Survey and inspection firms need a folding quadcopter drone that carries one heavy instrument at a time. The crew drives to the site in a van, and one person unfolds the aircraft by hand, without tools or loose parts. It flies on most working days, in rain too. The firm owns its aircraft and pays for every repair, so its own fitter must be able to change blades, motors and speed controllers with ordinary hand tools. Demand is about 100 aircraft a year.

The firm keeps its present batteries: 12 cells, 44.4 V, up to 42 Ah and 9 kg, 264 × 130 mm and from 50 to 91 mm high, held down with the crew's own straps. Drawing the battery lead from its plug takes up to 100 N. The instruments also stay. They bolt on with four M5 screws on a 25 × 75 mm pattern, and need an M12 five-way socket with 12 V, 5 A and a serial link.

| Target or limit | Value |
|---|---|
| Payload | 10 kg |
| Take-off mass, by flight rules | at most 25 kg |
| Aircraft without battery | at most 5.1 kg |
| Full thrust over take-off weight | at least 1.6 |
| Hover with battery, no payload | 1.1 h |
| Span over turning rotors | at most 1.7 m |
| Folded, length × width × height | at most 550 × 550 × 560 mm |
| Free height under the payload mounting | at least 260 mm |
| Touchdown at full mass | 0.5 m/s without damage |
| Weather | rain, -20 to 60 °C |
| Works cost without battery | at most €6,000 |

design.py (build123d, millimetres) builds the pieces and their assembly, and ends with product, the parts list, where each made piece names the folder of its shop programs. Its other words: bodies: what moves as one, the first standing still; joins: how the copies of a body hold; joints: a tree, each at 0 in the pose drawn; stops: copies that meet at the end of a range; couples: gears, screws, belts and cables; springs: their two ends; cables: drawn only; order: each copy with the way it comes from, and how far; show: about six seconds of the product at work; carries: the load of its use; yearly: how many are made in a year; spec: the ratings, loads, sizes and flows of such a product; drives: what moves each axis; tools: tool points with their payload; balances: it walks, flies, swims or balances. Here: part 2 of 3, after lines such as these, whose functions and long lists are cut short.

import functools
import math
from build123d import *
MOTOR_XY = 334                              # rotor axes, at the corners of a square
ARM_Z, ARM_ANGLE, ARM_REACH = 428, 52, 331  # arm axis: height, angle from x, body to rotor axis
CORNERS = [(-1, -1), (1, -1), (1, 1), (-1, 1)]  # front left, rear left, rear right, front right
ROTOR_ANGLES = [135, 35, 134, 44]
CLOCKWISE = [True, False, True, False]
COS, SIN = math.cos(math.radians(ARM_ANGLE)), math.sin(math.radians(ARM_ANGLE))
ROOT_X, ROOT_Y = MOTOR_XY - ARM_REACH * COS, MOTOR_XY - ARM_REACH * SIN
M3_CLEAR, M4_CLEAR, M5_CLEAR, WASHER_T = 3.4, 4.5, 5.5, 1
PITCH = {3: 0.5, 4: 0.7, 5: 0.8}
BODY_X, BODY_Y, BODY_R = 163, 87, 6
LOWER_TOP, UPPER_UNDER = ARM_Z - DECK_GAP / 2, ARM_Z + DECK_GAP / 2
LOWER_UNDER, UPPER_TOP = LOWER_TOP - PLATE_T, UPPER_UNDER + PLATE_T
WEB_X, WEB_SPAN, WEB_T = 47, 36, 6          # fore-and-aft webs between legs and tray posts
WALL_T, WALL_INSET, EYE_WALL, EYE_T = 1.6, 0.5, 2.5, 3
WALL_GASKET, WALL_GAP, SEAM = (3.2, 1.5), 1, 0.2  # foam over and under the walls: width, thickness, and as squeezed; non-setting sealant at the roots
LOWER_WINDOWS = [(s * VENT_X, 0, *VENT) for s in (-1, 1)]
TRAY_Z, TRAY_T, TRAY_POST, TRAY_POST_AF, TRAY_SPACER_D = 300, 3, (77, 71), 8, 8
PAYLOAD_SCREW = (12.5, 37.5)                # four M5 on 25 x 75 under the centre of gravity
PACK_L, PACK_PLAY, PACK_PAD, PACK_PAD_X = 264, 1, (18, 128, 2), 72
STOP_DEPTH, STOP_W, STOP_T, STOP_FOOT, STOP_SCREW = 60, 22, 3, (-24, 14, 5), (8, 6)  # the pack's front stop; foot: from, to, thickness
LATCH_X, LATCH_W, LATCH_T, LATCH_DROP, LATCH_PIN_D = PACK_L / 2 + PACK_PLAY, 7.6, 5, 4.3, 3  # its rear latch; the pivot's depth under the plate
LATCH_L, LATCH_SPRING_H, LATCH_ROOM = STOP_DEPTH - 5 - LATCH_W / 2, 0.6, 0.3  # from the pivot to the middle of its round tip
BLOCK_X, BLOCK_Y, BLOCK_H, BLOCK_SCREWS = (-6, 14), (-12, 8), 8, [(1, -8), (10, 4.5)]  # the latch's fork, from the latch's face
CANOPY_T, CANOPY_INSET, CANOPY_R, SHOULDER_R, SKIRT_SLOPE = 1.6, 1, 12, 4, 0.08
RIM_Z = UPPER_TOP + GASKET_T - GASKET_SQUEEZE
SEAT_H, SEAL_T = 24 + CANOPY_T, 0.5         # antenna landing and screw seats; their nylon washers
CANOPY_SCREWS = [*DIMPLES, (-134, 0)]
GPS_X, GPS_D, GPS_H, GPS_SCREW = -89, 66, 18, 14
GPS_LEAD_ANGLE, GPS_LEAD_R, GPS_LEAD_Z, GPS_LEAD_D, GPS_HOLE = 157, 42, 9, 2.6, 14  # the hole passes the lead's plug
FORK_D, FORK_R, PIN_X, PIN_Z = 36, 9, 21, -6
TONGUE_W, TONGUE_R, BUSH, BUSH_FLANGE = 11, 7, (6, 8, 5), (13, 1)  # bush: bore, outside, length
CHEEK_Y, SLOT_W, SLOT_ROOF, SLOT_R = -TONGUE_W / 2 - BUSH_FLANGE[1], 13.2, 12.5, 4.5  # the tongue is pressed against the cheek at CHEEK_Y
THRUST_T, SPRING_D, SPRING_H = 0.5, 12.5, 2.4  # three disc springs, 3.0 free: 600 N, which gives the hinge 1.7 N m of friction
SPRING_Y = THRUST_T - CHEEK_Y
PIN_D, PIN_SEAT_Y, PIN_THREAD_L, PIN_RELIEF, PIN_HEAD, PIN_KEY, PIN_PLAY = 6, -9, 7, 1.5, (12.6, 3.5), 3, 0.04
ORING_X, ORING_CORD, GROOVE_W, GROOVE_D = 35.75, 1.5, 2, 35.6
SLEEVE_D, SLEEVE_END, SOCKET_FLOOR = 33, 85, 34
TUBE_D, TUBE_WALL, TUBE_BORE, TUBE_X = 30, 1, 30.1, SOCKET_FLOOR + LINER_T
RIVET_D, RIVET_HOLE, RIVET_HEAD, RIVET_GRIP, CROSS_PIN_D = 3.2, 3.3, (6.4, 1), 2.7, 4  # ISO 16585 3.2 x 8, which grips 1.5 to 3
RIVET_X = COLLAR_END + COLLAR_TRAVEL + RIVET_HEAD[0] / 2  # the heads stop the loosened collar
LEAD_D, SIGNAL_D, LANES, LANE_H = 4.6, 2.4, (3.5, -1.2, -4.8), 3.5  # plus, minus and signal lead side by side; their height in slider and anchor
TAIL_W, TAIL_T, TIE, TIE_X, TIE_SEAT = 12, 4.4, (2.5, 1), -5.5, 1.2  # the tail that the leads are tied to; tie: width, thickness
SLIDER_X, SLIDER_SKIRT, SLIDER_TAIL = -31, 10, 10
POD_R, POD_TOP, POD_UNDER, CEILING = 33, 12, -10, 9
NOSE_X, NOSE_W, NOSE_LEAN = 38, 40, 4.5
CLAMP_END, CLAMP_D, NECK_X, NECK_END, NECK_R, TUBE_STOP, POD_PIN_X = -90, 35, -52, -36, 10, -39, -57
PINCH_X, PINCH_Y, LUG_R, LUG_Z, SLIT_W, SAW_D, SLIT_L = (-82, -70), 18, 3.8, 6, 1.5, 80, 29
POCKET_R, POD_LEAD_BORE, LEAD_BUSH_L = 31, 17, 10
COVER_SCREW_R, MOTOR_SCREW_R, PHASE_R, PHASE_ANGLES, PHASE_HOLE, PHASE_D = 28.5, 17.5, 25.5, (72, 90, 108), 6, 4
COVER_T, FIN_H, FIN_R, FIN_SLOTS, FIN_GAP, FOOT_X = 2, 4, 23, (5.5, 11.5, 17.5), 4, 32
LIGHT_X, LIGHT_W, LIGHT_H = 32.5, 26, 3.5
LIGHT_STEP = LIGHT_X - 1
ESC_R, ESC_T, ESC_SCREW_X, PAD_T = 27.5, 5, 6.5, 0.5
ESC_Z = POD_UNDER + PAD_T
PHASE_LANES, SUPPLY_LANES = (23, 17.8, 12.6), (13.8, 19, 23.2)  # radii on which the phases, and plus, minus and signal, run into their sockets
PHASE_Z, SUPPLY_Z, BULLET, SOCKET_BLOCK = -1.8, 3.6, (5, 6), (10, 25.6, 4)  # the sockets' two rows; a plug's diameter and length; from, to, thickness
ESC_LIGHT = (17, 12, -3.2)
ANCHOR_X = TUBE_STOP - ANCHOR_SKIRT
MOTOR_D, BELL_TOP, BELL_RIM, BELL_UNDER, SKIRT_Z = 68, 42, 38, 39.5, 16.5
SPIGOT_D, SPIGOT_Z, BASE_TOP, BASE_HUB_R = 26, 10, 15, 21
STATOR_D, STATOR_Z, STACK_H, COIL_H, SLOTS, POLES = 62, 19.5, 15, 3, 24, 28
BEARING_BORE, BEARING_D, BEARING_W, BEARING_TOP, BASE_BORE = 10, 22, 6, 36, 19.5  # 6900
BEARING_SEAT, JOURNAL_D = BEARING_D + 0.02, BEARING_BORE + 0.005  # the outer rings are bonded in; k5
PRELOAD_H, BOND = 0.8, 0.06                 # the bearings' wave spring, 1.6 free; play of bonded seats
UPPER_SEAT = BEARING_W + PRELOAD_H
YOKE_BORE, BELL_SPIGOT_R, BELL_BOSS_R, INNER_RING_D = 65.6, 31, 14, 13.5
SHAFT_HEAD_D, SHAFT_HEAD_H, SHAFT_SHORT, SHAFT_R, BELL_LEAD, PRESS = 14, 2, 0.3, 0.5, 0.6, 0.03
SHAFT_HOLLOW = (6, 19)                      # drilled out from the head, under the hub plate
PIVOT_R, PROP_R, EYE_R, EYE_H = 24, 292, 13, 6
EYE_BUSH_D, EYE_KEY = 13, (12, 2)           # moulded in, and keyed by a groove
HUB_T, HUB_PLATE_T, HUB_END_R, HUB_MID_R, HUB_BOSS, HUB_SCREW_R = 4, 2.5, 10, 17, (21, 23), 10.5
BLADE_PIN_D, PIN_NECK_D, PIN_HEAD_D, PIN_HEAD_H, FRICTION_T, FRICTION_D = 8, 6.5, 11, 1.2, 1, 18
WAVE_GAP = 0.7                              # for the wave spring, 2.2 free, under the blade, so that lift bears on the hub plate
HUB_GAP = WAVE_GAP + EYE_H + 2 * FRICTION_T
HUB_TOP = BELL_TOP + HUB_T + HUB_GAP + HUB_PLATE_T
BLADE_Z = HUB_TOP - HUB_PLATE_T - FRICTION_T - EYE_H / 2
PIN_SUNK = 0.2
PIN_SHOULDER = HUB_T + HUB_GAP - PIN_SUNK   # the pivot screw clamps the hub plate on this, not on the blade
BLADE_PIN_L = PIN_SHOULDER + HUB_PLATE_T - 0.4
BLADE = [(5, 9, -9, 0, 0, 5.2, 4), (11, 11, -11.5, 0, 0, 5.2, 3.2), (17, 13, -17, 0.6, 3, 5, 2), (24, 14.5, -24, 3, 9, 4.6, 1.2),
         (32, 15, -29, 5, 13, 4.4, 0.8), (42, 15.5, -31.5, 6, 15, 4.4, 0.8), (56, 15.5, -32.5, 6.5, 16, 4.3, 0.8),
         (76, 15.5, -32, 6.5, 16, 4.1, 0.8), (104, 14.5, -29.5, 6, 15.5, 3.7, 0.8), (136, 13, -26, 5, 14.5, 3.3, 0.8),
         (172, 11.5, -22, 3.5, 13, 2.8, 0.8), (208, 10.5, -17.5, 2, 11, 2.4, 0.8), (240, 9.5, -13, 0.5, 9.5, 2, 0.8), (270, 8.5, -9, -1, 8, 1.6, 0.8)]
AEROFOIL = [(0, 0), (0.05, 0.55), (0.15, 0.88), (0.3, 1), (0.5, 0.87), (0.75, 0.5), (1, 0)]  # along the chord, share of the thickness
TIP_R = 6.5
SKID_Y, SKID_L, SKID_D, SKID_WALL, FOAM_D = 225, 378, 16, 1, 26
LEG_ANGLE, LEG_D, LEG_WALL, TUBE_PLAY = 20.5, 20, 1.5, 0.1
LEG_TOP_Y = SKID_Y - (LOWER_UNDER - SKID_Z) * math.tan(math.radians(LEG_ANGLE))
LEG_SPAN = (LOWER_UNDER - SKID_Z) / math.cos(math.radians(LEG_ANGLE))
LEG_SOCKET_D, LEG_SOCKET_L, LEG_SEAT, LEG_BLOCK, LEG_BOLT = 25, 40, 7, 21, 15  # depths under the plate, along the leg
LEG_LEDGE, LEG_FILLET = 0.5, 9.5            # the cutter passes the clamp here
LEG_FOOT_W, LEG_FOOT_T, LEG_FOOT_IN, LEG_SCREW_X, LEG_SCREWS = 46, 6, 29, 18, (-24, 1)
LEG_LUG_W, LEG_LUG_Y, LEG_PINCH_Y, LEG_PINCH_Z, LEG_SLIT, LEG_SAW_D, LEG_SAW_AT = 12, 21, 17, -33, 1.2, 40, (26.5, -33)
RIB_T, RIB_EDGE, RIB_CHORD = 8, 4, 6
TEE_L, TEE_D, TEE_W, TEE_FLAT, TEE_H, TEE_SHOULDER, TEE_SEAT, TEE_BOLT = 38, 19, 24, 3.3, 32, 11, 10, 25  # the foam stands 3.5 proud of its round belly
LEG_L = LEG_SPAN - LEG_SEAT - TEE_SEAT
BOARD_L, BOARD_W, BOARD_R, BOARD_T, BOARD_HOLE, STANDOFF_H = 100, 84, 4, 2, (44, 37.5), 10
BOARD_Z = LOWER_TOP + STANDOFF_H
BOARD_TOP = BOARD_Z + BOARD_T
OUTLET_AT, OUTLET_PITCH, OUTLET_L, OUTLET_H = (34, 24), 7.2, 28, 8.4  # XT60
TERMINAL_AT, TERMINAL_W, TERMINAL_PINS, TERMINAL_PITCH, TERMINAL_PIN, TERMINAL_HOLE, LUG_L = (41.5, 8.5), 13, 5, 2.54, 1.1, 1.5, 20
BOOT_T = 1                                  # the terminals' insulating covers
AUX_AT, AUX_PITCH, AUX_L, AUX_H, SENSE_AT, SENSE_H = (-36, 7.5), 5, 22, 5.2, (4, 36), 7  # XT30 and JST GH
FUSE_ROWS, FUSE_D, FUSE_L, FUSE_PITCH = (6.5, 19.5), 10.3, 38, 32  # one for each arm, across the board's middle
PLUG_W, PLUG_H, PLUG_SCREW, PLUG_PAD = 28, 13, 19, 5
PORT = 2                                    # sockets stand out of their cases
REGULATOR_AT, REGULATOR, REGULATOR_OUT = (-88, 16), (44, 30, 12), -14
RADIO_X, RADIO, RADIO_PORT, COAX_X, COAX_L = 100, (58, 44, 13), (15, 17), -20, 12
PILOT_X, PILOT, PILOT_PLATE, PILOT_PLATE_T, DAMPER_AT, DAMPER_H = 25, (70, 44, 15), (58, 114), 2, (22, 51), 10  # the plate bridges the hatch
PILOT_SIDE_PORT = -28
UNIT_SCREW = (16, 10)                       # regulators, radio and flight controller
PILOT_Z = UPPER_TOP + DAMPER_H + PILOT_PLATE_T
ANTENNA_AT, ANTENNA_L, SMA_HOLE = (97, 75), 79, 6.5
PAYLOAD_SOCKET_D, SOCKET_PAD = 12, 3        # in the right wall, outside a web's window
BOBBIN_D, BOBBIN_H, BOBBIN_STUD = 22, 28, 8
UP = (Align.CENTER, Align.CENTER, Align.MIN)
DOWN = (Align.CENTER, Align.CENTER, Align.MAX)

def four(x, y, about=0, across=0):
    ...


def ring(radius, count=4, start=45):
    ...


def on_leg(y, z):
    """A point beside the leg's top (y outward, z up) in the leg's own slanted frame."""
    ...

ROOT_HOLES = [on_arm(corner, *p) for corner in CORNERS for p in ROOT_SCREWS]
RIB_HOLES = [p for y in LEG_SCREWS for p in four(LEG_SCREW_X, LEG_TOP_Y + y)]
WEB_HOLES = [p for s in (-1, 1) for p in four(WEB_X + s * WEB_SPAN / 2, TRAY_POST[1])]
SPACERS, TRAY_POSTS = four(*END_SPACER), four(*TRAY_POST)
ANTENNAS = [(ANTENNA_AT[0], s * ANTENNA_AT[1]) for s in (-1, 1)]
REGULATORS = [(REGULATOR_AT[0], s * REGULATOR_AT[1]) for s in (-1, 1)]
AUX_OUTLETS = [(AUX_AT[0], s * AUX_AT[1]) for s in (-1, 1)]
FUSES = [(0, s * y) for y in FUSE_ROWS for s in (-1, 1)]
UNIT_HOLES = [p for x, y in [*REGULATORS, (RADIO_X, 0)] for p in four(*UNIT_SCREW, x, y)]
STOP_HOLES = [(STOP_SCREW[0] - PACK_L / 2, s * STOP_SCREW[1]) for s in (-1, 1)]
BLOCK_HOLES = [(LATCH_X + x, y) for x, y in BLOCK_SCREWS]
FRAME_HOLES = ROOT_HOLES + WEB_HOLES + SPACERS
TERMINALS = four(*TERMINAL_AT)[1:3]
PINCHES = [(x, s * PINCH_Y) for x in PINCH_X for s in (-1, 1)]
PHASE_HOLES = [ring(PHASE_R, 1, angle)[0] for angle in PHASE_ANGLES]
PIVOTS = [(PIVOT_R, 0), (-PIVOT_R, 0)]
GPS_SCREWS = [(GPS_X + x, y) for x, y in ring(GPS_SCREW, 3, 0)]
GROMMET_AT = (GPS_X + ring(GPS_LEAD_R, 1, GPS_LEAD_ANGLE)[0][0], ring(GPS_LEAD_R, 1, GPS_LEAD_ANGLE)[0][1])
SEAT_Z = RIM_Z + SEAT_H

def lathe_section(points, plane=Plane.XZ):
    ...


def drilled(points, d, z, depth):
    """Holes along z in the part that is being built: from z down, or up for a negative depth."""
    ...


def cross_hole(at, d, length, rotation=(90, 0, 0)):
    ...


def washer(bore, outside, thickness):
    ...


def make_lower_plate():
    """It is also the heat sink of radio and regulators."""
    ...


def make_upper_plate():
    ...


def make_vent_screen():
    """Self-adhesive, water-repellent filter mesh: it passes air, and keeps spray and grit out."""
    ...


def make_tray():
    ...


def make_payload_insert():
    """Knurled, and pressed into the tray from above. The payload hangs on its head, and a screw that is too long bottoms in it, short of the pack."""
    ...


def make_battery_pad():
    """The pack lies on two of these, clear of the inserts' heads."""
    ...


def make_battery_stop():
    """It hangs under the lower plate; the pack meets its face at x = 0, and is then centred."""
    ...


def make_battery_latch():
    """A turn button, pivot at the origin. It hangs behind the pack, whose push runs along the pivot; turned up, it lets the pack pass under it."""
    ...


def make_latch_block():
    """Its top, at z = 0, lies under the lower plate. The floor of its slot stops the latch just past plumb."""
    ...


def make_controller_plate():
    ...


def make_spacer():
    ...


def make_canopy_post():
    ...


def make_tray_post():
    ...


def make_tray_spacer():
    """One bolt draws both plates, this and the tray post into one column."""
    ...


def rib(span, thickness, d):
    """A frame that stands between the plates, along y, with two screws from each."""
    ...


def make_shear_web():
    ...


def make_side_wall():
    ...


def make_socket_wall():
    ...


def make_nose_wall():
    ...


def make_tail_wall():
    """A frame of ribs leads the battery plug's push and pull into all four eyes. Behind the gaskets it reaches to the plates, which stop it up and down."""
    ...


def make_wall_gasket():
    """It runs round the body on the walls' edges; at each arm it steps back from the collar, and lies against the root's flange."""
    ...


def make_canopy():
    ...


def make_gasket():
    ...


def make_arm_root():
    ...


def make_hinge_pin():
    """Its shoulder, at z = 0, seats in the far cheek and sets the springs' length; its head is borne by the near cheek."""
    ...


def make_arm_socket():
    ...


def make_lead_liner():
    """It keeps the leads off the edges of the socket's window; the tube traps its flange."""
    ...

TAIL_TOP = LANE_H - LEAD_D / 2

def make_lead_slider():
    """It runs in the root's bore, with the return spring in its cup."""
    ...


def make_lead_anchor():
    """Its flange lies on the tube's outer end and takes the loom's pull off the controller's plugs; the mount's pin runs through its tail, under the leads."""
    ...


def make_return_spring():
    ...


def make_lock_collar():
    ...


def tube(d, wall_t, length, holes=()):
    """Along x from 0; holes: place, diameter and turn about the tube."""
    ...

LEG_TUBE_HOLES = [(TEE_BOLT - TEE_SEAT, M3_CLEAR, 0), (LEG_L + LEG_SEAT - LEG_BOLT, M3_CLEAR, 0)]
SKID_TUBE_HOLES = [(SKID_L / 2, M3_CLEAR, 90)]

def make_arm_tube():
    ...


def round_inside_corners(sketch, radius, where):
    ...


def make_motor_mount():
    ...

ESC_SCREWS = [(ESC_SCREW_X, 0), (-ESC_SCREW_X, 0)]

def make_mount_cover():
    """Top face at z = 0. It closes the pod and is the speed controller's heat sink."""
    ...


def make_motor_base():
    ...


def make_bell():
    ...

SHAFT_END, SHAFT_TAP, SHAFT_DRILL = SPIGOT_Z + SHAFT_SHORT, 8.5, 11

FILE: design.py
def make_shaft():
    journal, seat, head, top = JOURNAL_D / 2, (BEARING_BORE + PRESS) / 2, SHAFT_HEAD_D / 2, BELL_TOP + SHAFT_HEAD_H
    with BuildPart() as shaft:
        revolve(lathe_section([(0, SHAFT_END), (journal - 0.4, SHAFT_END), (journal, SHAFT_END + 0.4), (journal, BEARING_TOP), (seat, BEARING_TOP + 0.3),
                               (seat, BELL_TOP), (head, BELL_TOP), (head, top - 0.4), (head - 0.4, top), (0, top)]), Axis.Z)
        fillet(shaft.edges().filter_by(GeomType.CIRCLE).filter_by_position(Axis.Z, BELL_TOP, BELL_TOP).sort_by(SortBy.RADIUS)[0], SHAFT_R)
        drilled([(0, 0)], 4, SHAFT_END, -SHAFT_TAP)
        drilled([(0, 0)], 4 - PITCH[4], SHAFT_END, -SHAFT_DRILL)
        hollow, floor = SHAFT_HOLLOW[0] / 2, top - SHAFT_HOLLOW[1]
        revolve(lathe_section([(0, top), (hollow, top), (hollow, floor), (0, floor - hollow * math.tan(math.radians(20)))]), Axis.Z, mode=Mode.SUBTRACT)
    return shaft.part


SPACER_L, SPACER_BORE = BEARING_TOP - SPIGOT_Z - 2 * BEARING_W, BEARING_BORE + 0.2


def make_bearing_spacer():
    return washer(SPACER_BORE, INNER_RING_D, SPACER_L)


# ======== Propeller

def hub_plan():
    lean = math.asin((HUB_MID_R - HUB_END_R) / PIVOT_R)
    mid, end = [(x + r * math.sin(lean), r * math.cos(lean)) for x, r in ((0, HUB_MID_R), (PIVOT_R, HUB_END_R))]
    with BuildSketch() as plan:
        with BuildLine():
            for s in (1, -1):
                ThreePointArc((-s * mid[0], s * mid[1]), (0, s * HUB_MID_R), (s * mid[0], s * mid[1]))
                Line((s * mid[0], s * mid[1]), (s * end[0], s * end[1]))
                ThreePointArc((s * end[0], s * end[1]), (s * (PIVOT_R + HUB_END_R), 0), (s * end[0], -s * end[1]))
                Line((s * end[0], -s * end[1]), (s * mid[0], -s * mid[1]))
        make_face()
    return plan.sketch


def make_propeller_hub():
    with BuildPart() as hub:
        extrude(hub_plan(), amount=HUB_T, dir=(0, 0, 1))
        with BuildSketch(Plane.XY.offset(HUB_T)):
            RectangleRounded(*HUB_BOSS, 3)
        extrude(amount=HUB_GAP)
        drilled([(0, 0)], SHAFT_HEAD_D + 0.05, 0, -HUB_T - HUB_GAP)
        drilled(ring(HUB_SCREW_R), M3_CLEAR, 0, -HUB_T - HUB_GAP)
        drilled(PIVOTS, BLADE_PIN_D - PRESS, 0, -HUB_T)
        drilled(PIVOTS, PIN_HEAD_D + 0.5, 0, -PIN_HEAD_H - PIN_SUNK)
    return hub.part


def make_hub_plate():
    with BuildPart() as plate:
        extrude(hub_plan(), amount=HUB_PLATE_T, dir=(0, 0, 1))
        drilled(ring(HUB_SCREW_R), M3_CLEAR, 0, -HUB_PLATE_T)
        drilled(PIVOTS, PIN_NECK_D + 0.1, 0, -HUB_PLATE_T)
    return plate.part


def make_blade_pin():
    """Tapped through: its lower end takes a set screw if the propeller needs trimming."""
    shank, neck, head = BLADE_PIN_D / 2, PIN_NECK_D / 2, PIN_HEAD_D / 2
    with BuildPart() as pin:
        revolve(lathe_section([(2, 0), (head, 0), (head, PIN_HEAD_H), (shank, PIN_HEAD_H), (shank, PIN_SHOULDER - 0.15), (shank - 0.15, PIN_SHOULDER),
                               (neck, PIN_SHOULDER), (neck, BLADE_PIN_L - 0.3), (neck - 0.3, BLADE_PIN_L), (2, BLADE_PIN_L)]), Axis.Z)
    return pin.part


EYE_BORE = BLADE_PIN_D + 0.1


def make_blade_bush():
    with BuildPart() as bush:
        Cylinder(EYE_BUSH_D / 2, EYE_H)
        with BuildSketch():
            Circle(EYE_BUSH_D)
            Circle(EYE_KEY[0] / 2, mode=Mode.SUBTRACT)
        extrude(amount=EYE_KEY[1] / 2, both=True, mode=Mode.SUBTRACT)
        Hole(EYE_BORE / 2)
    return bush.part


def camber_point(row, along, hand):
    """A point of a blade section's middle line; along is 0 at the leading edge and 1 at the trailing edge."""
    x, lead, trail, rise, pitch = row[:5]
    chord, slope = lead - trail, math.tan(math.radians(pitch))
    camber = 4 * along * (1 - along) * chord * min(0.035, slope / 6)
    return Vector(x, hand * (lead - along * chord), rise - along * chord * slope + camber)


def blade(hand):
    """Along +x from its pivot. hand 1 leads toward +y and lifts when it turns anticlockwise."""
    sections = []
    for row in BLADE:
        thick, land = row[5:]
        skins = [[camber_point(row, along, hand) + Vector(0, 0, side * (land + (thick - land) * share) / 2) for along, share in AEROFOIL] for side in (1, -1)]
        back, belly = [Edge.make_spline(skin, parameters=[along for along, _ in AEROFOIL]) for skin in skins]
        sections.append(Face(Wire([back, Edge.make_line(skins[0][-1], skins[1][-1]), belly, Edge.make_line(skins[1][0], skins[0][0])])))
    with BuildPart() as wing:
        loft(sections)
        with BuildSketch():  # rounded tip
            with Locations((PROP_R - PIVOT_R, 0)):
                Rectangle(10, 40, align=(Align.MIN, Align.CENTER))
            for edge, side in ((BLADE[-1][1], hand), (-BLADE[-1][2], -hand)):
                with Locations((PROP_R - PIVOT_R - TIP_R, side * (edge + 1.5 - TIP_R))):
                    Rectangle(10, 20, align=(Align.MIN, Align.MIN if side > 0 else Align.MAX))
                    Circle(TIP_R, mode=Mode.SUBTRACT)
        extrude(amount=20, both=True, mode=Mode.SUBTRACT)
        Cylinder(EYE_R, EYE_H)
        Hole(EYE_KEY[0] / 2)
        add(make_blade_bush(), mode=Mode.SUBTRACT)
    return wing.part


def make_blade_ccw():
    return blade(1)


def make_blade_cw():
    return blade(-1)


# ======== Landing gear

LEG_SOCKET_SCREWS = [(s * LEG_SCREW_X, y) for y in LEG_SCREWS for s in (-1, 1)]


def leg_socket_sides():
    """Side outlines of the foot that lies under the plate and of the block that holds the tube; the battery passes inside the block."""
    inner, t = -LEG_SOCKET_D / 2 - LEG_LEDGE, math.radians(LEG_ANGLE)
    under = [on_leg(-LEG_FOOT_IN, 0), on_leg(-LEG_FOOT_IN, -LEG_FOOT_T)]
    corner = on_leg((inner + LEG_FOOT_T * math.sin(t)) / math.cos(t), -LEG_FOOT_T)
    with BuildSketch(Plane.YZ) as block:
        Polygon(*under, corner, (inner, -LEG_BLOCK), (LEG_LUG_Y, -LEG_BLOCK), on_leg(LEG_SOCKET_D / 2 / math.cos(t), 0), align=None)
        fillet(block.vertices().sort_by_distance((*corner, 0))[0], LEG_FILLET)
    return lathe_section([*under, on_leg(6, -LEG_FOOT_T), on_leg(6, 0)], Plane.YZ), block.sketch


def leg_clamp_section():
    with BuildSketch() as section:
        Circle(LEG_SOCKET_D / 2)
        Rectangle(LEG_LUG_W, LEG_LUG_Y, align=(Align.CENTER, Align.MIN))
        round_inside_corners(section, 3.2, lambda v: 5 < v.Y < LEG_SOCKET_D / 2)
    return section.sketch


def make_leg_socket():
    """Origin where the leg's axis meets the lower plate; z up the leg, y outward."""
    foot, block = leg_socket_sides()
    with BuildPart() as socket:
        extrude(foot, amount=LEG_FOOT_W / 2, both=True)
        extrude(block, amount=LEG_SOCKET_D / 2, both=True)
        with BuildSketch(Plane.XY.offset(-LEG_SOCKET_L)):
            add(leg_clamp_section())
        extrude(amount=LEG_SOCKET_L - LEG_BLOCK)
        drilled([(0, 0)], LEG_D + TUBE_PLAY, -LEG_SOCKET_L, LEG_SEAT - LEG_SOCKET_L)
        with BuildSketch(Plane.YZ):  # sawn slit
            SlotCenterPoint((LEG_SAW_AT[0], LEG_SAW_AT[1] - 20), LEG_SAW_AT, LEG_SAW_D)
        extrude(amount=LEG_SLIT / 2, both=True, mode=Mode.SUBTRACT)
        cross_hole((0, LEG_PINCH_Y, LEG_PINCH_Z), 4, LEG_LUG_W + 2, (0, 90, 0))
        cross_hole((LEG_LUG_W / 2, LEG_PINCH_Y, LEG_PINCH_Z), M4_CLEAR, LEG_LUG_W, (0, 90, 0))
        cross_hole((0, 0, -LEG_BOLT), M3_CLEAR, LEG_SOCKET_D, (0, 90, 0))
        for x, y in LEG_SOCKET_SCREWS:
            cross_hole((x, *on_leg(y, -LEG_FOOT_T / 2)), M4_CLEAR, LEG_FOOT_T + 2, (-LEG_ANGLE, 0, 0))
    return socket.part


RIB_SPAN = LEG_SCREWS[1] - LEG_SCREWS[0]


def make_leg_rib():
    """Stands between the plates over a leg socket's screws, and shares the leg's moment between them."""
    return rib(RIB_SPAN, RIB_T, 4)


def make_leg_tube():
    return tube(LEG_D, LEG_WALL, LEG_L, LEG_TUBE_HOLES)


def make_skid_tube():
    return tube(SKID_D, SKID_WALL, SKID_L, SKID_TUBE_HOLES)


FOAM_L, FOAM_WALL = (SKID_L - TEE_L) / 2 - 1, (FOAM_D - SKID_D + 0.6) / 2  # it grips the tube


def make_skid_sleeve():
    return tube(FOAM_D, FOAM_WALL, FOAM_L)


def tee_side():
    """Flats for the bolts' heads, and a belly that is round about the skid, so that it stands as high at any lean."""
    half, belly = TEE_W / 2, TEE_D / 2
    (y, z), = ring(belly, 1, -math.degrees(math.atan2(TEE_FLAT, half) + math.acos(belly / math.hypot(half, TEE_FLAT))))
    with BuildSketch(Plane.YZ) as side:
        with BuildLine():
            Polyline((y, z), (half, -TEE_FLAT), (half, TEE_H), (-half, TEE_H), (-half, -TEE_FLAT), (-y, z))
            ThreePointArc((-y, z), (0, -belly), (y, z))
        make_face()
    return side.sketch


def tee_socket():
    with BuildSketch() as socket:
        Circle(LEG_SOCKET_D / 2)
        Rectangle(TEE_W, TEE_W, mode=Mode.INTERSECT)
    return socket.sketch


def make_t_joint():
    """Skid along x, leg along z. Both tubes are bonded in, and each has a cross bolt."""
    with BuildPart() as tee:
        Box(TEE_W, TEE_W, 2 * TEE_SHOULDER)
        extrude(tee_socket(), amount=TEE_H)
        extrude(tee_side(), amount=TEE_L, both=True, mode=Mode.INTERSECT)
        Cylinder(TEE_D / 2, TEE_L, rotation=(0, 90, 0))
        cross_hole((0, 0, 0), SKID_D + TUBE_PLAY, TEE_L, (0, 90, 0))
        drilled([(0, 0)], LEG_D + TUBE_PLAY, TEE_H, TEE_H - TEE_SEAT)
        with Locations((0, 0, TEE_H)):
            Cone(LEG_D / 2, LEG_D / 2 + 0.5, 0.5, align=DOWN, mode=Mode.SUBTRACT)
        cross_hole((0, 0, 0), M3_CLEAR, TEE_W)
        cross_hole((0, 0, TEE_BOLT), M3_CLEAR, TEE_W, (0, 90, 0))
    return tee.part


# ======== Electrics

def make_distribution_board():
    with BuildPart() as board:
        with BuildSketch():
            RectangleRounded(BOARD_L, BOARD_W, BOARD_R)
        extrude(amount=BOARD_T)
        drilled(four(*BOARD_HOLE), 3.2, BOARD_T, BOARD_T)
        drilled([(x, y + s * OUTLET_PITCH / 2) for x, y in four(*OUTLET_AT) for s in (-1, 1)], 2.7, BOARD_T, BOARD_T)  # for the pins of the XT60
        drilled([(x, y + s * AUX_PITCH / 2) for x, y in AUX_OUTLETS for s in (-1, 1)], 1.9, BOARD_T, BOARD_T)  # of the XT30
        drilled([(s * FUSE_PITCH / 2, y) for _, y in FUSES for s in (-1, 1)], 2.7, BOARD_T, BOARD_T)  # of the arm fuses
        with Locations(*[(x, y, BOARD_T) for x, y in TERMINALS]), GridLocations(TERMINAL_PITCH, TERMINAL_PITCH, TERMINAL_PINS, TERMINAL_PINS):  # of the terminals
            Hole(TERMINAL_HOLE / 2)
    return board.part


# ======== Bought parts

def screw(d, length):
    """ISO 7380 button head."""
    head, high = 0.95 * d, 0.55 * d
    with BuildPart() as bolt:
        Cylinder(head, high, align=UP)
        chamfer(bolt.edges().sort_by(Axis.Z)[-1], 0.75 * high)
        Cylinder(d / 2, length, align=DOWN)
        with BuildSketch(Plane.XY.offset(high)):
            RegularPolygon(d / 3, 6, major_radius=False)
        extrude(amount=-0.6 * high, mode=Mode.SUBTRACT)
    return bolt.part


def cap_screw(d, length):
    """ISO 4762 socket cap."""
    with BuildPart() as bolt:
        Cylinder(0.85 * d, d, align=UP)
        chamfer(bolt.edges().sort_by(Axis.Z)[-1], 0.08 * d)
        Cylinder(d / 2, length, align=DOWN)
        with BuildSketch(Plane.XY.offset(d)):
            RegularPolygon(0.4 * d, 6, major_radius=False)
        extrude(amount=-0.55 * d, mode=Mode.SUBTRACT)
    return bolt.part


def make_rivet():
    """A blind rivet as set: head above z = 0."""
    shank, (head, high) = RIVET_D / 2, RIVET_HEAD
    with BuildPart() as rivet:
        revolve(lathe_section([(0, high), (shank, high), (head / 2, high / 2), (head / 2, 0), (shank, 0), (shank, -RIVET_GRIP), (shank + 0.6, -RIVET_GRIP),
                               (shank + 0.6, -RIVET_GRIP - 1.5), (shank, -RIVET_GRIP - 2.3), (shank, -RIVET_GRIP - 4),
                               (0, -RIVET_GRIP - 4)]), Axis.Z)
    return rivet.part


def make_hinge_bush():
    """Flange above z = 0."""
    (bore, outside, length), (flange, thickness) = BUSH, BUSH_FLANGE
    with BuildPart() as bush:
        Cylinder(flange / 2, thickness, align=UP)
        Cylinder(outside / 2 + 0.02, length - thickness, align=DOWN)
        Hole(bore / 2)
    return bush.part


def make_locknut():
    with BuildPart() as nut:
        with BuildSketch():
            RegularPolygon(2.75, 6, major_radius=False)
        extrude(amount=2.4)
        Cylinder(2.6, 4, align=UP)
        Hole(1.5)
    return nut.part


def rod(d, length):
    with BuildPart() as pin:
        Cylinder(d / 2, length, align=UP)
        chamfer(pin.edges().filter_by(GeomType.CIRCLE), d / 10)
    return pin.part


def make_o_ring():
    with BuildPart() as seal:
        Torus((SLEEVE_D + ORING_CORD) / 2, ORING_CORD / 2)
    return seal.part


def make_stator():
    with BuildPart() as stator:
        with BuildSketch(Plane.XY.offset(STATOR_Z)):
            Circle(STATOR_D / 2)
            Circle(STATOR_D / 2 - 1.2, mode=Mode.SUBTRACT)
            with PolarLocations(STATOR_D / 2, SLOTS, 180 / SLOTS):
                Rectangle(5, 1.6, mode=Mode.SUBTRACT)
            with PolarLocations(BASE_HUB_R + 4, SLOTS):
                Rectangle(10.6, 2.6)
            Circle(BASE_HUB_R)
            Circle((SPIGOT_D + BOND) / 2, mode=Mode.SUBTRACT)
        extrude(amount=STACK_H)
        with Locations((0, 0, STATOR_Z + STACK_H / 2)):  # coils
            with PolarLocations(PHASE_R, SLOTS):
                Box(7, 5.4, STACK_H + 2 * COIL_H)
    return stator.part


def make_magnet_ring():
    with BuildPart() as rotor:
        with BuildSketch(Plane.XY.offset(SKIRT_Z)):
            Circle(MOTOR_D / 2)
            Circle(YOKE_BORE / 2, mode=Mode.SUBTRACT)
        extrude(amount=BELL_RIM - SKIRT_Z)
        with Locations((0, 0, STATOR_Z + STACK_H / 2)):
            with PolarLocations(STATOR_D / 2 + 1.3, POLES):
                Box(1.8, 5.6, STACK_H + 1)
    return rotor.part


def make_speed_controller():
    """Potted on an aluminium plate, with two capacitors in the middle; its sockets are drawn with their plugs in them. Heights are the pod's."""
    top, (plug_d, plug_l), (inner, outer, thickness) = ESC_Z + ESC_T, BULLET, SOCKET_BLOCK
    with BuildPart() as esc:
        with Locations((0, 0, ESC_Z)):
            Cylinder(ESC_R, ESC_T, align=UP)
        drilled(ring(COVER_SCREW_R), 13, top, ESC_T)
        drilled(ESC_SCREWS, M3_CLEAR, top, ESC_T)
        with Locations((0, -5.5, top), (0, 5.5, top)):
            Cylinder(5, 10, align=UP)
        with Locations((inner, plug_l, top)):
            Box(outer - inner, thickness, SUPPLY_Z + 2.8 - top, align=Align.MIN)
        for x in PHASE_LANES:
            with Locations((x, plug_l / 2, PHASE_Z)):
                Cylinder(plug_d / 2, plug_l, rotation=(90, 0, 0))
        for x, d in zip(SUPPLY_LANES, (plug_d + 0.3, plug_d - 0.3, 3)):  # two bullets of different size, and the keyed signal plug
            with Locations((x, plug_l / 2, SUPPLY_Z)):
                Cylinder(d / 2, plug_l, rotation=(90, 0, 0))
        with Locations((*ESC_LIGHT[:2], top)):
            Box(3, 3, 2.6, align=(Align.MAX, Align.CENTER, Align.MIN))
    return esc.part


def make_cable_tie():
    """As drawn tight round the leads and the tail of a slider or anchor."""
    (width, strap), under, over = TIE, TAIL_TOP - TAIL_T + TIE_SEAT, TAIL_TOP + LEAD_D
    with BuildPart() as tie:
        for grow, mode in ((strap, Mode.ADD), (0, Mode.SUBTRACT)):
            with BuildSketch(Plane.YZ) as loop:
                with Locations((0, (under + over) / 2)):
                    Rectangle(TAIL_W + 2 * grow, over - under + 2 * grow)
                fillet(loop.vertices().group_by(Axis.Y)[-1], LEAD_D / 2 + grow)
            extrude(amount=width / 2, both=True, mode=mode)
        with Locations((0, 0, over + strap)):
            Box(4.4, 4.6, 3, align=UP)
    return tie.part


def make_thermal_pad():
    with BuildPart() as pad:
        Cylinder(FIN_R - 2, PAD_T, align=UP)
        drilled(ESC_SCREWS, 4, PAD_T, PAD_T)
    return pad.part


def make_light():
    corner = (Align.MAX, Align.CENTER, Align.MIN)
    with BuildPart() as light:
        with Locations((NOSE_X, 0, 0)):
            Box(NOSE_X - LIGHT_STEP - 0.2, NOSE_W - 2, LIGHT_H - 0.1, align=corner)
        with Locations((NOSE_X, 0, -COVER_T)):
            Box(NOSE_X - LIGHT_STEP - 1, LIGHT_W - 2, COVER_T, align=corner)
        with Locations((LIGHT_X - 0.2, 0, 0)):
            Box(4, 15, 8, align=corner)
    return light.part


def make_gps():
    with BuildPart() as puck:
        revolve(lathe_section([(0, 0), (24, 0), (24, 3), (GPS_D / 2, 6), (GPS_D / 2, 12), (GPS_D / 2 - 6, GPS_H - 1), (23, GPS_H - 1), (23, GPS_H - 2),
                               (22, GPS_H - 2), (22, GPS_H - 0.5), (19, GPS_H), (0, GPS_H)]), Axis.Z)
        fillet(puck.edges().filter_by(GeomType.CIRCLE).group_by(SortBy.RADIUS)[-1], 3)
        drilled(ring(GPS_SCREW, 3, 0), 3, 0, -6)
    return puck.part


def grommet(bore, hole, panel, lip=0.8):
    """The panel's top at z = 0."""
    seat = hole / 2
    with BuildPart() as eyelet:
        revolve(lathe_section([(bore / 2, 1), (seat + lip, 1), (seat + lip, 0), (seat, 0), (seat, -panel), (seat + 0.8, -panel),
                               (seat + 0.8, -panel - 1), (bore / 2, -panel - 1)]), Axis.Z)
    return eyelet.part


def lead_bush(bore, hole, length):
    """Flange under z = 0."""
    seat = hole / 2 + 0.02
    with BuildPart() as bush:
        revolve(lathe_section([(bore / 2, -1.5), (seat + 1.5, -1.5), (seat + 1.5, 0), (seat, 0), (seat, length - 1), (seat - 0.5, length), (bore / 2, length)]), Axis.Z)
    return bush.part


def cased_unit(size, sockets):
    """A case with M3 holes below, and keyed sockets at the given points of its faces."""
    with BuildPart() as unit:
        Box(*size, align=UP)
        fillet(unit.edges().filter_by(Axis.Z), 3)
        chamfer(unit.edges().group_by(Axis.Z)[-1], 1)
        drilled(four(*UNIT_SCREW), 3, 0, -6)
        with Locations(*sockets):
            Box(2 * PORT, 2 * PORT, 2 * PORT)
    return unit.part


def make_flight_controller():
    x, y, z = [size / 2 for size in PILOT]
    return cased_unit(PILOT, [*[(-x, v, z) for v in (-14, -7, 0, 7, 14)], *[(x, v, z) for v in (-14, 0, 14)], (PILOT_SIDE_PORT, y, z)])


def make_radio():
    with BuildPart() as radio:
        add(cased_unit(RADIO, [(RADIO_PORT[0], s * RADIO_PORT[1], RADIO[2]) for s in (-1, 1)]))
        with Locations(*[(COAX_X, s * (RADIO[1] + COAX_L) / 2, RADIO[2] / 2) for s in (-1, 1)]):  # SMA sockets with their plugs
            Cylinder(4, COAX_L, rotation=(90, 0, 0))
    return radio.part


INBOARD = REGULATOR_AT[1] - AUX_AT[1]  # a regulator's inlet lies in line with its outlet on the board


def make_regulator():
    return cased_unit(REGULATOR, [(x, y, REGULATOR[2]) for x, y in ((0, INBOARD), (REGULATOR_OUT, INBOARD), (REGULATOR_OUT, 0))])


def make_payload_regulator():
    return cased_unit(REGULATOR, [(x, -INBOARD, REGULATOR[2]) for x in (0, REGULATOR_OUT)])


def bobbin(d, height, depth, stud=0):
    """A waisted rubber damper with an M3 insert below, and an insert or a stud above."""
    with BuildPart() as damper:
        revolve(lathe_section([(0, 0), (0.45 * d, 0), (d / 2, 0.05 * d), (d / 2, 0.35 * height), (0.42 * d, height / 2), (d / 2, 0.65 * height),
                               (d / 2, height), (0, height)]), Axis.Z)
        drilled([(0, 0)], 3, 0, -depth)
        if stud:
            with Locations((0, 0, height)):
                Cylinder(1.5, stud, align=UP)
        else:
            drilled([(0, 0)], 3, height, depth)
    return damper.part

def power_connector(length, height, pitch):
    """Origin between its pins, mouth toward +x, keyed by its cut corners; drawn with its plug in it."""
    with BuildPart() as connector:
        with Locations((2, 0, 0)):
            Box(length - 2, pitch + height, height, align=(Align.MIN, Align.CENTER, Align.MIN))
        chamfer(connector.edges().filter_by(Axis.X).group_by(Axis.Y)[-1], 0.3 * height)
        with Locations((1, -pitch / 2, 0), (1, pitch / 2, 0)):
            Box(4, pitch / 3, 0.65 * height, align=UP)
    return connector.part


def make_arm_fuse():
    """A cartridge along x, on the feet of its end caps."""
    with BuildPart() as fuse:
        with Locations((0, 0, FUSE_D / 2 + 1)):
            Cylinder(FUSE_D / 2, FUSE_L, rotation=(0, 90, 0))
        with Locations((-FUSE_PITCH / 2, 0, 0), (FUSE_PITCH / 2, 0, 0)):
            Box(4, 6, FUSE_D / 2, align=UP)
    return fuse.part


def make_sense_connector():
    with BuildPart() as connector:
        Box(8.2, 4.2, 4.2, align=UP)
        Box(5.5, 3, SENSE_H, align=UP)
    return connector.part


def make_terminal():
    """M6 terminal with its screw and ring lug, which points to +x."""
    lug_z = ARM_Z - BOARD_TOP
    with BuildPart() as terminal:
        Box(TERMINAL_W, TERMINAL_W, lug_z - 2, align=UP)
        with Locations((0, 0, lug_z - 2)):
            Cylinder(5, 8, align=UP)
            Box(LUG_L / 2, 9, 2, align=(Align.MIN, Align.CENTER, Align.MIN))
        with Locations((LUG_L - 6, 0, lug_z)):
            Cylinder(5, 12, rotation=(0, 90, 0))
        with GridLocations(TERMINAL_PITCH, TERMINAL_PITCH, TERMINAL_PINS, TERMINAL_PINS):  # the pins' corners bite into the plated holes
            Box(TERMINAL_PIN, TERMINAL_PIN, BOARD_T + 1.5, align=DOWN)
    return terminal.part


def make_terminal_boot():
    """It is stretched over a terminal, down to the board, and covers screw and lug."""
    high, back = ARM_Z - BOARD_TOP + 6, (Align.MIN, Align.CENTER, Align.MIN)
    with BuildPart() as boot:
        for grow, mode in ((BOOT_T, Mode.ADD), (-0.2, Mode.SUBTRACT)):
            Box(TERMINAL_W + 2 * grow, TERMINAL_W + 2 * grow, high + max(grow, 0), align=UP, mode=mode)
            Box(LUG_L + 2 - grow, 10.6 + 2 * grow, high + max(grow, 0), align=back, mode=mode)
    return boot.part


def make_battery_plug():
    """Flange on the wall's outside at x = 0."""
    with BuildPart() as plug:
        with BuildSketch(Plane.YZ):
            RectangleRounded(2 * PLUG_SCREW + 8, PLUG_H + 3, 3)
        extrude(amount=2)
        Box(22, PLUG_W, PLUG_H, align=(Align.MAX, Align.CENTER, Align.CENTER))
        with Locations((-4, 0, 0)):
            Box(12, PLUG_W - 3, PLUG_H - 3, mode=Mode.SUBTRACT)
        with Locations((-5.5, -TERMINAL_AT[1], 0), (-5.5, TERMINAL_AT[1], 0)):
            Cylinder(3, 11, rotation=(0, 90, 0))
        for side in (-1, 1):
            cross_hole((1, side * PLUG_SCREW, 0), 3.2, 2, (0, 90, 0))
    return plug.part


def bulkhead(d, flange, body, length):
    """A panel fitting: flange and body under z = 0, thread above."""
    with BuildPart() as fitting:
        Cylinder(d / 2, 9, align=UP)
        Cylinder(flange / 2, 9, align=DOWN)
        Cylinder(body / 2, length, align=DOWN)
        fillet(fitting.edges().sort_by(Axis.Z)[0], 1.5)
    return fitting.part


def panel_nut(d, flats):
    with BuildPart() as nut:
        with BuildSketch():
            RegularPolygon(flats / 2, 6, major_radius=False)
            Circle(d / 2, mode=Mode.SUBTRACT)
        extrude(amount=2)
    return nut.part


def make_skid_cap():
    with BuildPart() as cap:
        Cylinder(SKID_D / 2, 1.5, align=UP)
        Cylinder(SKID_D / 2 - SKID_WALL - 0.8, 10, align=DOWN)
        with Locations(*[(0, 0, -z) for z in (3, 6, 9)]):  # ribs, drawn as bent back by the tube
            Cylinder(SKID_D / 2 - SKID_WALL + 0.02, 1.2)
    return cap.part


# ======== Places

FLIP, TO_X, TO_Y = Rot(180, 0, 0), Rot(0, 90, 0), Rot(-90, 0, 0)  # turn a part's z to -z, +x, +y
ARMS = [Location((sx * ROOT_X, sy * ROOT_Y, ARM_Z), (0, 0, math.degrees(math.atan2(sy * SIN, sx * COS)))) for sx, sy in CORNERS]
PODS = [arm * Pos(ARM_REACH, 0, 0) for arm in ARMS]
ROTORS = [Location((sx * MOTOR_XY, sy * MOTOR_XY, ARM_Z), (0, 0, angle)) for (sx, sy), angle in zip(CORNERS, ROTOR_ANGLES)]
PIVOT_PLACES = [rotor * Rot(0, 0, turn) * Pos(PIVOT_R, 0, 0) for rotor in ROTORS for turn in (0, 180)]
LEG_TOPS = [Rot(0, 0, turn) * Pos(0, LEG_TOP_Y, LOWER_UNDER) * Rot(LEG_ANGLE, 0, 0) for turn in (180, 0)]
TEES = [top * Pos(0, 0, -LEG_SPAN) for top in LEG_TOPS]
SKID_HALVES = [tee * Rot(0, 0, turn) for tee in TEES for turn in (0, 180)]
OUTLETS = [Location((x, y, BOARD_TOP), (0, 0, 0 if x > 0 else 180)) for x, y in four(*OUTLET_AT)]
BOBBINS = [p for p in SPACERS if p[0] < 0]
PLUG_X, WALL_Z = BODY_X - WALL_INSET, LOWER_TOP + WALL_GAP
SLIDERS, ANCHORS = [arm * Pos(SLIDER_X, 0, 0) for arm in ARMS], [pod * Pos(ANCHOR_X, 0, 0) for pod in PODS]
LATCH_PIVOT = Pos(LATCH_X, 0, LOWER_UNDER - LATCH_DROP) * TO_X
TEE_BOLTS = [Rot(0, 0, 90), Pos(0, 0, TEE_BOLT) * Rot(0, 0, 180)]  # through skid and leg; x points to the head
PAYLOAD_SOCKET = Pos(-WEB_X, BODY_Y - WALL_INSET, ARM_Z) * TO_Y * FLIP


def at(points, z, turn=Location()):
    return [Pos(x, y, z) * turn for x, y in points]


def on_each(frames, places):
    return [frame * place for frame in frames for place in places]


if __name__ == "__main__":
    m3x5, m3x6, m3x8, m3x10, m3x12, m3x20, m3x30 = [screw(3, length) for length in (5, 6, 8, 10, 12, 20, 30)]
    m4x8, m4x10, m4x12, m4x16 = [screw(4, length) for length in (8, 10, 12, 16)]
    locknut, large_washer, standoff = make_locknut(), washer(4.3, 12, WASHER_T), washer(3, 5.5, STANDOFF_H)
    blade_cw, blade_ccw = make_blade_cw(), make_blade_ccw()
    bearing_heights = [Pos(0, 0, SPIGOT_Z), Pos(0, 0, BEARING_TOP - BEARING_W)]

    def copies(part, places):
        return [place * part for place in places]

    assembly = Compound(children=[
        Pos(0, 0, LOWER_UNDER) * make_lower_plate(),  # Lower plate-1
        Pos(0, 0, UPPER_UNDER) * make_upper_plate(),  # Upper plate-1
        *copies(make_spacer(), at(SPACERS, LOWER_TOP)),  # Spacer
        *copies(make_shear_web(), at(four(WEB_X, TRAY_POST[1]), ARM_Z, Rot(0, 0, 90))),  # Shear web
        Pos(0, 0, WALL_Z) * Rot(0, 0, 180) * make_side_wall(),  # Side wall-1
        Pos(0, 0, WALL_Z) * make_socket_wall(),  # Socket wall-1
        Pos(0, 0, WALL_Z) * Rot(0, 0, 180) * make_nose_wall(),  # Nose wall-1
        Pos(0, 0, WALL_Z) * make_tail_wall(),  # Tail wall-1
        *copies(make_wall_gasket(), [Pos(0, 0, LOWER_TOP), Pos(0, 0, UPPER_UNDER - WALL_GASKET[1])]),  # Wall gasket
        *copies(make_vent_screen(), at([window[:2] for window in LOWER_WINDOWS], LOWER_TOP)),  # Vent screen
        *copies(m3x8, at(ROOT_HOLES + WEB_HOLES + SPACERS[1:3], LOWER_UNDER, FLIP)),  # Lower frame screw, thread lock
        *copies(m3x8, at(FRAME_HOLES, UPPER_TOP)),  # Upper frame screw, thread lock
        *copies(make_tray_spacer(), at(TRAY_POSTS, LOWER_TOP)),  # Tray spacer
        *copies(cap_screw(5, 55), at(TRAY_POSTS, UPPER_TOP)),  # Tray bolt, thread lock
        *copies(make_tray_post(), at(TRAY_POSTS, TRAY_Z + TRAY_T)),  # Tray post
        Pos(0, 0, TRAY_Z) * make_tray(),  # Tray-1
        *copies(make_payload_insert(), at(four(*PAYLOAD_SCREW), TRAY_Z + TRAY_T)),  # Payload insert
        *copies(screw(5, 12), at(TRAY_POSTS, TRAY_Z, FLIP)),  # Tray screw, thread lock
        *copies(make_battery_pad(), at([(-PACK_PAD_X, 0), (PACK_PAD_X, 0)], TRAY_Z + TRAY_T)),  # Battery pad
        Pos(-PACK_L / 2, 0, LOWER_UNDER) * make_battery_stop(),  # Battery stop-1
        *copies(m3x12, at(STOP_HOLES, LOWER_UNDER - STOP_FOOT[2], FLIP)),  # Stop screw
        *copies(locknut, at(STOP_HOLES, LOWER_TOP)),  # Stop nut
        Pos(LATCH_X, 0, LOWER_UNDER) * make_latch_block(),  # Latch block-1
        LATCH_PIVOT * make_battery_latch(),  # Battery latch-1
        LATCH_PIVOT * Pos(0, 0, -LATCH_SPRING_H) * washer(3.2, 7, 0.5),  # Latch spring-1
        LATCH_PIVOT * Pos(0, 0, BLOCK_X[0]) * rod(LATCH_PIN_D, BLOCK_X[1] - BLOCK_X[0]),  # Latch pin-1
        *copies(m3x8, at(BLOCK_HOLES, LOWER_TOP)),  # Latch screw, thread lock
        *copies(bobbin(BOBBIN_D, BOBBIN_H, 8, BOBBIN_STUD), at(BOBBINS, LOWER_UNDER - BOBBIN_H)),  # Camera damper
        Pos(0, 0, UPPER_TOP) * make_gasket(),  # Gasket-1
        Pos(0, 0, RIM_Z) * make_canopy(),  # Canopy-1
        *copies(make_canopy_post(), at(CANOPY_SCREWS, UPPER_TOP)),  # Canopy post
        *copies(m3x8, at(CANOPY_SCREWS, UPPER_UNDER, FLIP)),  # Post screw, thread lock
        *copies(washer(3.2, 7, SEAL_T), at(CANOPY_SCREWS, SEAT_Z) + at(GPS_SCREWS, SEAT_Z - CANOPY_T, FLIP)),  # Sealing washer
        *copies(m3x8, at(CANOPY_SCREWS, SEAT_Z + SEAL_T)),  # Canopy screw, nylon patch
        Pos(GPS_X, 0, SEAT_Z) * make_gps(),  # Satellite antenna-1
        *copies(m3x6, at(GPS_SCREWS, SEAT_Z - CANOPY_T - SEAL_T, FLIP)),  # Antenna screw, nylon patch
        Pos(*GROMMET_AT, SEAT_Z) * grommet(GPS_LEAD_D, GPS_HOLE, CANOPY_T, 1.5),  # Antenna grommet-1

        *copies(make_arm_root(), ARMS),  # Arm root
        *copies(make_lead_slider(), SLIDERS),  # Lead slider
        *copies(make_return_spring(), on_each(SLIDERS, [TO_X])),  # Return spring
        *copies(make_lead_anchor(), ANCHORS),  # Lead anchor
        *copies(make_cable_tie(), on_each(SLIDERS + ANCHORS, [Pos(TIE_X, 0, 0)])),  # Cable tie
        *copies(make_arm_socket(), ARMS),  # Arm socket
        *copies(make_lead_liner(), ARMS),  # Lead liner
        *copies(make_hinge_bush(), on_each(ARMS, [Pos(PIN_X, 0, PIN_Z) * turn * Pos(0, 0, TONGUE_W / 2) for turn in (TO_Y * FLIP, TO_Y)])),  # Hinge bush
        *copies(make_hinge_pin(), on_each(ARMS, [Pos(PIN_X, PIN_SEAT_Y, PIN_Z) * TO_Y])),  # Hinge pin, thread lock
        *copies(washer(PIN_D + 0.1, 12, THRUST_T), on_each(ARMS, [Pos(PIN_X, -CHEEK_Y, PIN_Z) * TO_Y])),  # Thrust washer
        *copies(washer(PIN_D + 0.2, SPRING_D, SPRING_H), on_each(ARMS, [Pos(PIN_X, SPRING_Y, PIN_Z) * TO_Y])),  # Hinge spring
        *copies(make_lock_collar(), ARMS),  # Lock collar
        *copies(make_o_ring(), on_each(ARMS, [Pos(ORING_X, 0, 0) * TO_X])),  # Collar O-ring
        *copies(make_arm_tube(), on_each(ARMS, [Pos(TUBE_X, 0, 0)])),  # Arm tube
        *copies(make_rivet(), on_each(ARMS, [Pos(RIVET_X, 0, 0) * turn * Pos(0, 0, SLEEVE_D / 2) for turn in (TO_Y * FLIP, TO_Y)])),  # Socket rivet
        *copies(rod(CROSS_PIN_D, CLAMP_D), on_each(PODS, [Pos(POD_PIN_X, -CLAMP_D / 2, 0) * TO_Y])),  # Mount pin

        *copies(make_motor_mount(), PODS),  # Motor mount
        *copies(lead_bush(POD_LEAD_BORE - 2, POD_LEAD_BORE, LEAD_BUSH_L), on_each(PODS, [Pos(TUBE_STOP, 0, 0) * TO_X])),  # Lead bush
        *copies(grommet(PHASE_D, PHASE_HOLE, POD_TOP - CEILING), on_each(PODS, at(PHASE_HOLES, POD_TOP))),  # Phase grommet
        *copies(m3x12, on_each(PODS, at(PINCHES, LUG_Z))),  # Pinch screw, thread lock
        *copies(make_mount_cover(), on_each(PODS, [Pos(0, 0, POD_UNDER)])),  # Mount cover
        *copies(m3x8, on_each(PODS, at(ring(COVER_SCREW_R), POD_UNDER - COVER_T, FLIP))),  # Cover screw, thread lock
        *copies(make_thermal_pad(), on_each(PODS, [Pos(0, 0, POD_UNDER)])),  # Thermal pad
        *copies(make_speed_controller(), PODS),  # Speed controller
        *copies(m3x10, on_each(PODS, at(ESC_SCREWS, ESC_Z + ESC_T))),  # Controller screw, thread lock
        *copies(make_light(), on_each(PODS, [Pos(0, 0, POD_UNDER)])),  # Navigation light
        *copies(make_motor_base(), PODS),  # Motor base
        *copies(m4x10, on_each(PODS, at(ring(MOTOR_SCREW_R), CEILING, FLIP))),  # Motor screw, thread lock
        *copies(make_stator(), PODS),  # Motor stator
        *copies(washer(15.5, BEARING_D, BEARING_W), on_each(PODS, bearing_heights)),  # Bearing outer ring
        *copies(washer(17, BEARING_D - 0.2, PRELOAD_H), on_each(PODS, [Pos(0, 0, BEARING_TOP - UPPER_SEAT)])),  # Bearing spring
        *copies(washer(BEARING_BORE, 13.8, BEARING_W), on_each(ROTORS, bearing_heights)),  # Bearing inner ring
        *copies(make_bearing_spacer(), on_each(ROTORS, [Pos(0, 0, SPIGOT_Z + BEARING_W)])),  # Bearing spacer
        *copies(make_shaft(), ROTORS),  # Motor shaft
        *copies(make_bell(), ROTORS),  # Bell
        *copies(make_magnet_ring(), ROTORS),  # Motor rotor
        *copies(large_washer, on_each(ROTORS, [Pos(0, 0, SPIGOT_Z - WASHER_T)])),  # Retaining washer
        *copies(m4x8, on_each(ROTORS, [Pos(0, 0, SPIGOT_Z - WASHER_T) * FLIP])),  # Retaining screw, thread lock

        *copies(make_propeller_hub(), on_each(ROTORS, [Pos(0, 0, BELL_TOP)])),  # Propeller hub
        *copies(make_hub_plate(), on_each(ROTORS, [Pos(0, 0, HUB_TOP - HUB_PLATE_T)])),  # Hub plate
        *copies(m3x20, on_each(ROTORS, at(ring(HUB_SCREW_R), HUB_TOP))),  # Hub screw, thread lock
        *copies(make_blade_pin(), on_each(PIVOT_PLACES, [Pos(0, 0, BELL_TOP + PIN_SUNK)])),  # Blade pin
        *copies(washer(8.4, 16, WAVE_GAP), on_each(PIVOT_PLACES, [Pos(0, 0, BELL_TOP + HUB_T)])),  # Pivot spring
        *copies(washer(BLADE_PIN_D + 0.2, FRICTION_D, FRICTION_T), on_each(PIVOT_PLACES, [Pos(0, 0, BLADE_Z + z) for z in (-EYE_H / 2 - FRICTION_T, EYE_H / 2)])),  # Friction washer
        *copies(large_washer, on_each(PIVOT_PLACES, [Pos(0, 0, HUB_TOP)])),  # Pivot washer
        *copies(m4x8, on_each(PIVOT_PLACES, [Pos(0, 0, HUB_TOP + WASHER_T)])),  # Pivot screw, thread lock
        *copies(make_blade_bush(), on_each(PIVOT_PLACES, [Pos(0, 0, BLADE_Z)])),  # Blade bush
        *copies(blade_cw, [p * Pos(0, 0, BLADE_Z) for k, p in enumerate(PIVOT_PLACES) if CLOCKWISE[k // 2]]),  # Propeller blade CW
        *copies(blade_ccw, [p * Pos(0, 0, BLADE_Z) for k, p in enumerate(PIVOT_PLACES) if not CLOCKWISE[k // 2]]),  # Propeller blade CCW

        *copies(make_leg_rib(), at(four(LEG_SCREW_X, LEG_TOP_Y + sum(LEG_SCREWS) / 2), ARM_Z)),  # Leg rib
        *copies(m4x10, at(RIB_HOLES, UPPER_TOP)),  # Rib screw, thread lock
        *copies(make_leg_socket(), LEG_TOPS),  # Leg socket
        *copies(m4x16, at(RIB_HOLES, LOWER_UNDER - LEG_FOOT_T, FLIP)),  # Leg screw, thread lock
        *copies(m4x12, on_each(LEG_TOPS, [Pos(LEG_LUG_W / 2, LEG_PINCH_Y, LEG_PINCH_Z) * TO_X])),  # Leg pinch screw, thread lock
        *copies(make_leg_tube(), on_each(TEES, [Pos(0, 0, TEE_SEAT) * Rot(0, -90, 0)])),  # Leg tube
        *copies(make_t_joint(), TEES),  # T-joint
        *copies(m3x30, on_each(LEG_TOPS, [Pos(LEG_SOCKET_D / 2, 0, -LEG_BOLT) * TO_X]) + on_each(TEES, [bolt * Pos(TEE_W / 2, 0, 0) * TO_X for bolt in TEE_BOLTS])),  # Cross bolt
        *copies(locknut, on_each(LEG_TOPS, [Pos(-LEG_SOCKET_D / 2, 0, -LEG_BOLT) * TO_X * FLIP]) + on_each(TEES, [bolt * Pos(-TEE_W / 2, 0, 0) * TO_X * FLIP for bolt in TEE_BOLTS])),  # Cross bolt nut
        *copies(make_skid_tube(), on_each(TEES, [Pos(-SKID_L / 2, 0, 0)])),  # Skid tube
        *copies(make_skid_sleeve(), on_each(SKID_HALVES, [Pos(SKID_L / 2 - FOAM_L, 0, 0)])),  # Skid sleeve
        *copies(make_skid_cap(), on_each(SKID_HALVES, [Pos(SKID_L / 2, 0, 0) * TO_X])),  # Skid cap

        Pos(0, 0, BOARD_Z) * make_distribution_board(),  # Distribution board-1
        *copies(standoff, at(four(*BOARD_HOLE), LOWER_TOP)),  # Board standoff
        *copies(m3x6, at(four(*BOARD_HOLE), LOWER_UNDER, FLIP) + at(four(*BOARD_HOLE), BOARD_TOP)),  # Board screw, thread lock
        *copies(power_connector(OUTLET_L, OUTLET_H, OUTLET_PITCH), OUTLETS),  # Arm connector
        *copies(power_connector(AUX_L, AUX_H, AUX_PITCH), at(AUX_OUTLETS, BOARD_TOP, Rot(0, 0, 180))),  # Regulator connector
        Pos(*SENSE_AT, BOARD_TOP) * make_sense_connector(),  # Sense connector-1
        *copies(make_arm_fuse(), at(FUSES, BOARD_TOP)),  # Arm fuse
        *copies(make_terminal(), at(TERMINALS, BOARD_TOP)),  # Battery terminal
        *copies(make_terminal_boot(), at(TERMINALS, BOARD_TOP)),  # Terminal boot
        Pos(PLUG_X, 0, ARM_Z) * make_battery_plug(),  # Battery plug-1
        *copies(m3x12, [Pos(PLUG_X + 2, y, ARM_Z) * TO_X for y in (-PLUG_SCREW, PLUG_SCREW)]),  # Plug screw
        *copies(locknut, [Pos(PLUG_X - PLUG_PAD, y, ARM_Z) * TO_X * FLIP for y in (-PLUG_SCREW, PLUG_SCREW)]),  # Plug nut
        Pos(*REGULATORS[0], LOWER_TOP) * make_regulator(),  # Regulator-1
        Pos(*REGULATORS[1], LOWER_TOP) * make_payload_regulator(),  # Payload regulator-1
        Pos(RADIO_X, 0, LOWER_TOP) * make_radio(),  # Radio-1
        Pos(PILOT_X, 0, PILOT_Z) * make_flight_controller(),  # Flight controller-1
        Pos(PILOT_X, 0, PILOT_Z - PILOT_PLATE_T) * make_controller_plate(),  # Controller plate-1
        *copies(m3x6, at(UNIT_HOLES, LOWER_UNDER, FLIP) + at(four(*UNIT_SCREW, PILOT_X), PILOT_Z - PILOT_PLATE_T, FLIP)),  # Unit screw, thread lock
        *copies(bobbin(10, DAMPER_H, 4.7), at(four(*DAMPER_AT, PILOT_X), UPPER_TOP)),  # Controller damper
        *copies(m3x5, at(four(*DAMPER_AT, PILOT_X), UPPER_UNDER, FLIP) + at(four(*DAMPER_AT, PILOT_X), PILOT_Z)),  # Damper screw, thread lock
        *copies(bulkhead(6.35, 9, 6, ANTENNA_L), at(ANTENNAS, LOWER_UNDER)),  # Radio antenna
        *copies(panel_nut(6.35, 8), at(ANTENNAS, LOWER_TOP)),  # Antenna nut, thread lock
        PAYLOAD_SOCKET * bulkhead(PAYLOAD_SOCKET_D, 15, 12, 12),  # Payload socket-1
        PAYLOAD_SOCKET * Pos(0, 0, SOCKET_PAD) * panel_nut(PAYLOAD_SOCKET_D, 15),  # Socket nut, thread lock-1
    ])


# ======== The product

def named(piece, group=0, each=1):
    """The copies of a piece that belong to one arm, blade or leg."""
    return [f"{piece}-{group * each + k + 1}" for k in range(each)]


def point(frame, *xyz):
    return [round(v, 3) for v in (frame * Pos(*xyz)).position]


def way(frame, *xyz):
    return [round(v, 6) for v in (frame * Pos(*xyz)).position - frame.position]


def made(piece, material, finish):
    return {piece: {"folder": piece.split(",")[0].lower().replace(" ", "_").replace("-", "_"), "material": material, "finish": finish}}


def thread_list(threads):
    """Each: male or not, diameter, pitch, from, to."""
    return [dict(zip(("male", "d", "pitch", "from", "to"), t)) for t in threads]


def bought(name, finish, material, grams, threads=()):
    return {"bought": name, "finish": finish, "material": material, "grams": grams, "threads": thread_list(threads)}


def m3_holes(points, start, end):
    return [(False, 3, PITCH[3], [x, y, start], [x, y, end]) for x, y in points]


def put(copies, direction, travel):
    return {"put": [copies] if isinstance(copies, str) else copies, "from": list(direction), "travel": travel}


ABOVE, BELOW = (0, 0, 1), (0, 0, -1)
SIDES = ["front left", "rear left", "rear right", "front right"]
BLADES = [f"Propeller blade {'CW' if CLOCKWISE[k // 2] else 'CCW'}-{k // 4 * 2 + k % 2 + 1}" for k in range(8)]
ALLOY, STRONG_ALLOY, LAMINATE = "aluminium 6061-T6", "aluminium 7075-T6", "phenolic laminate"
AIRFRAME = STRONG_ALLOY
BLACK, CARBON, MATT = "#1c1c1e anodised aluminium", "#2b2b2f anodised aluminium", "#232326 plastic"
BLACK_STAINLESS = "#1c1c1e stainless steel"
MOTOR = "frameless brushless outrunner motor 6215, 24 slots, 28 poles, 180 rpm/V, 48 V, 2 N m, 3.6 N m peak"
HOVER_RPM, PEAK_RPM, PEAK_THRUST = 4550, 6100, 110  # 25 kg hovers on 1.7 N m a rotor; the peak thrust, in N, takes 3 N m
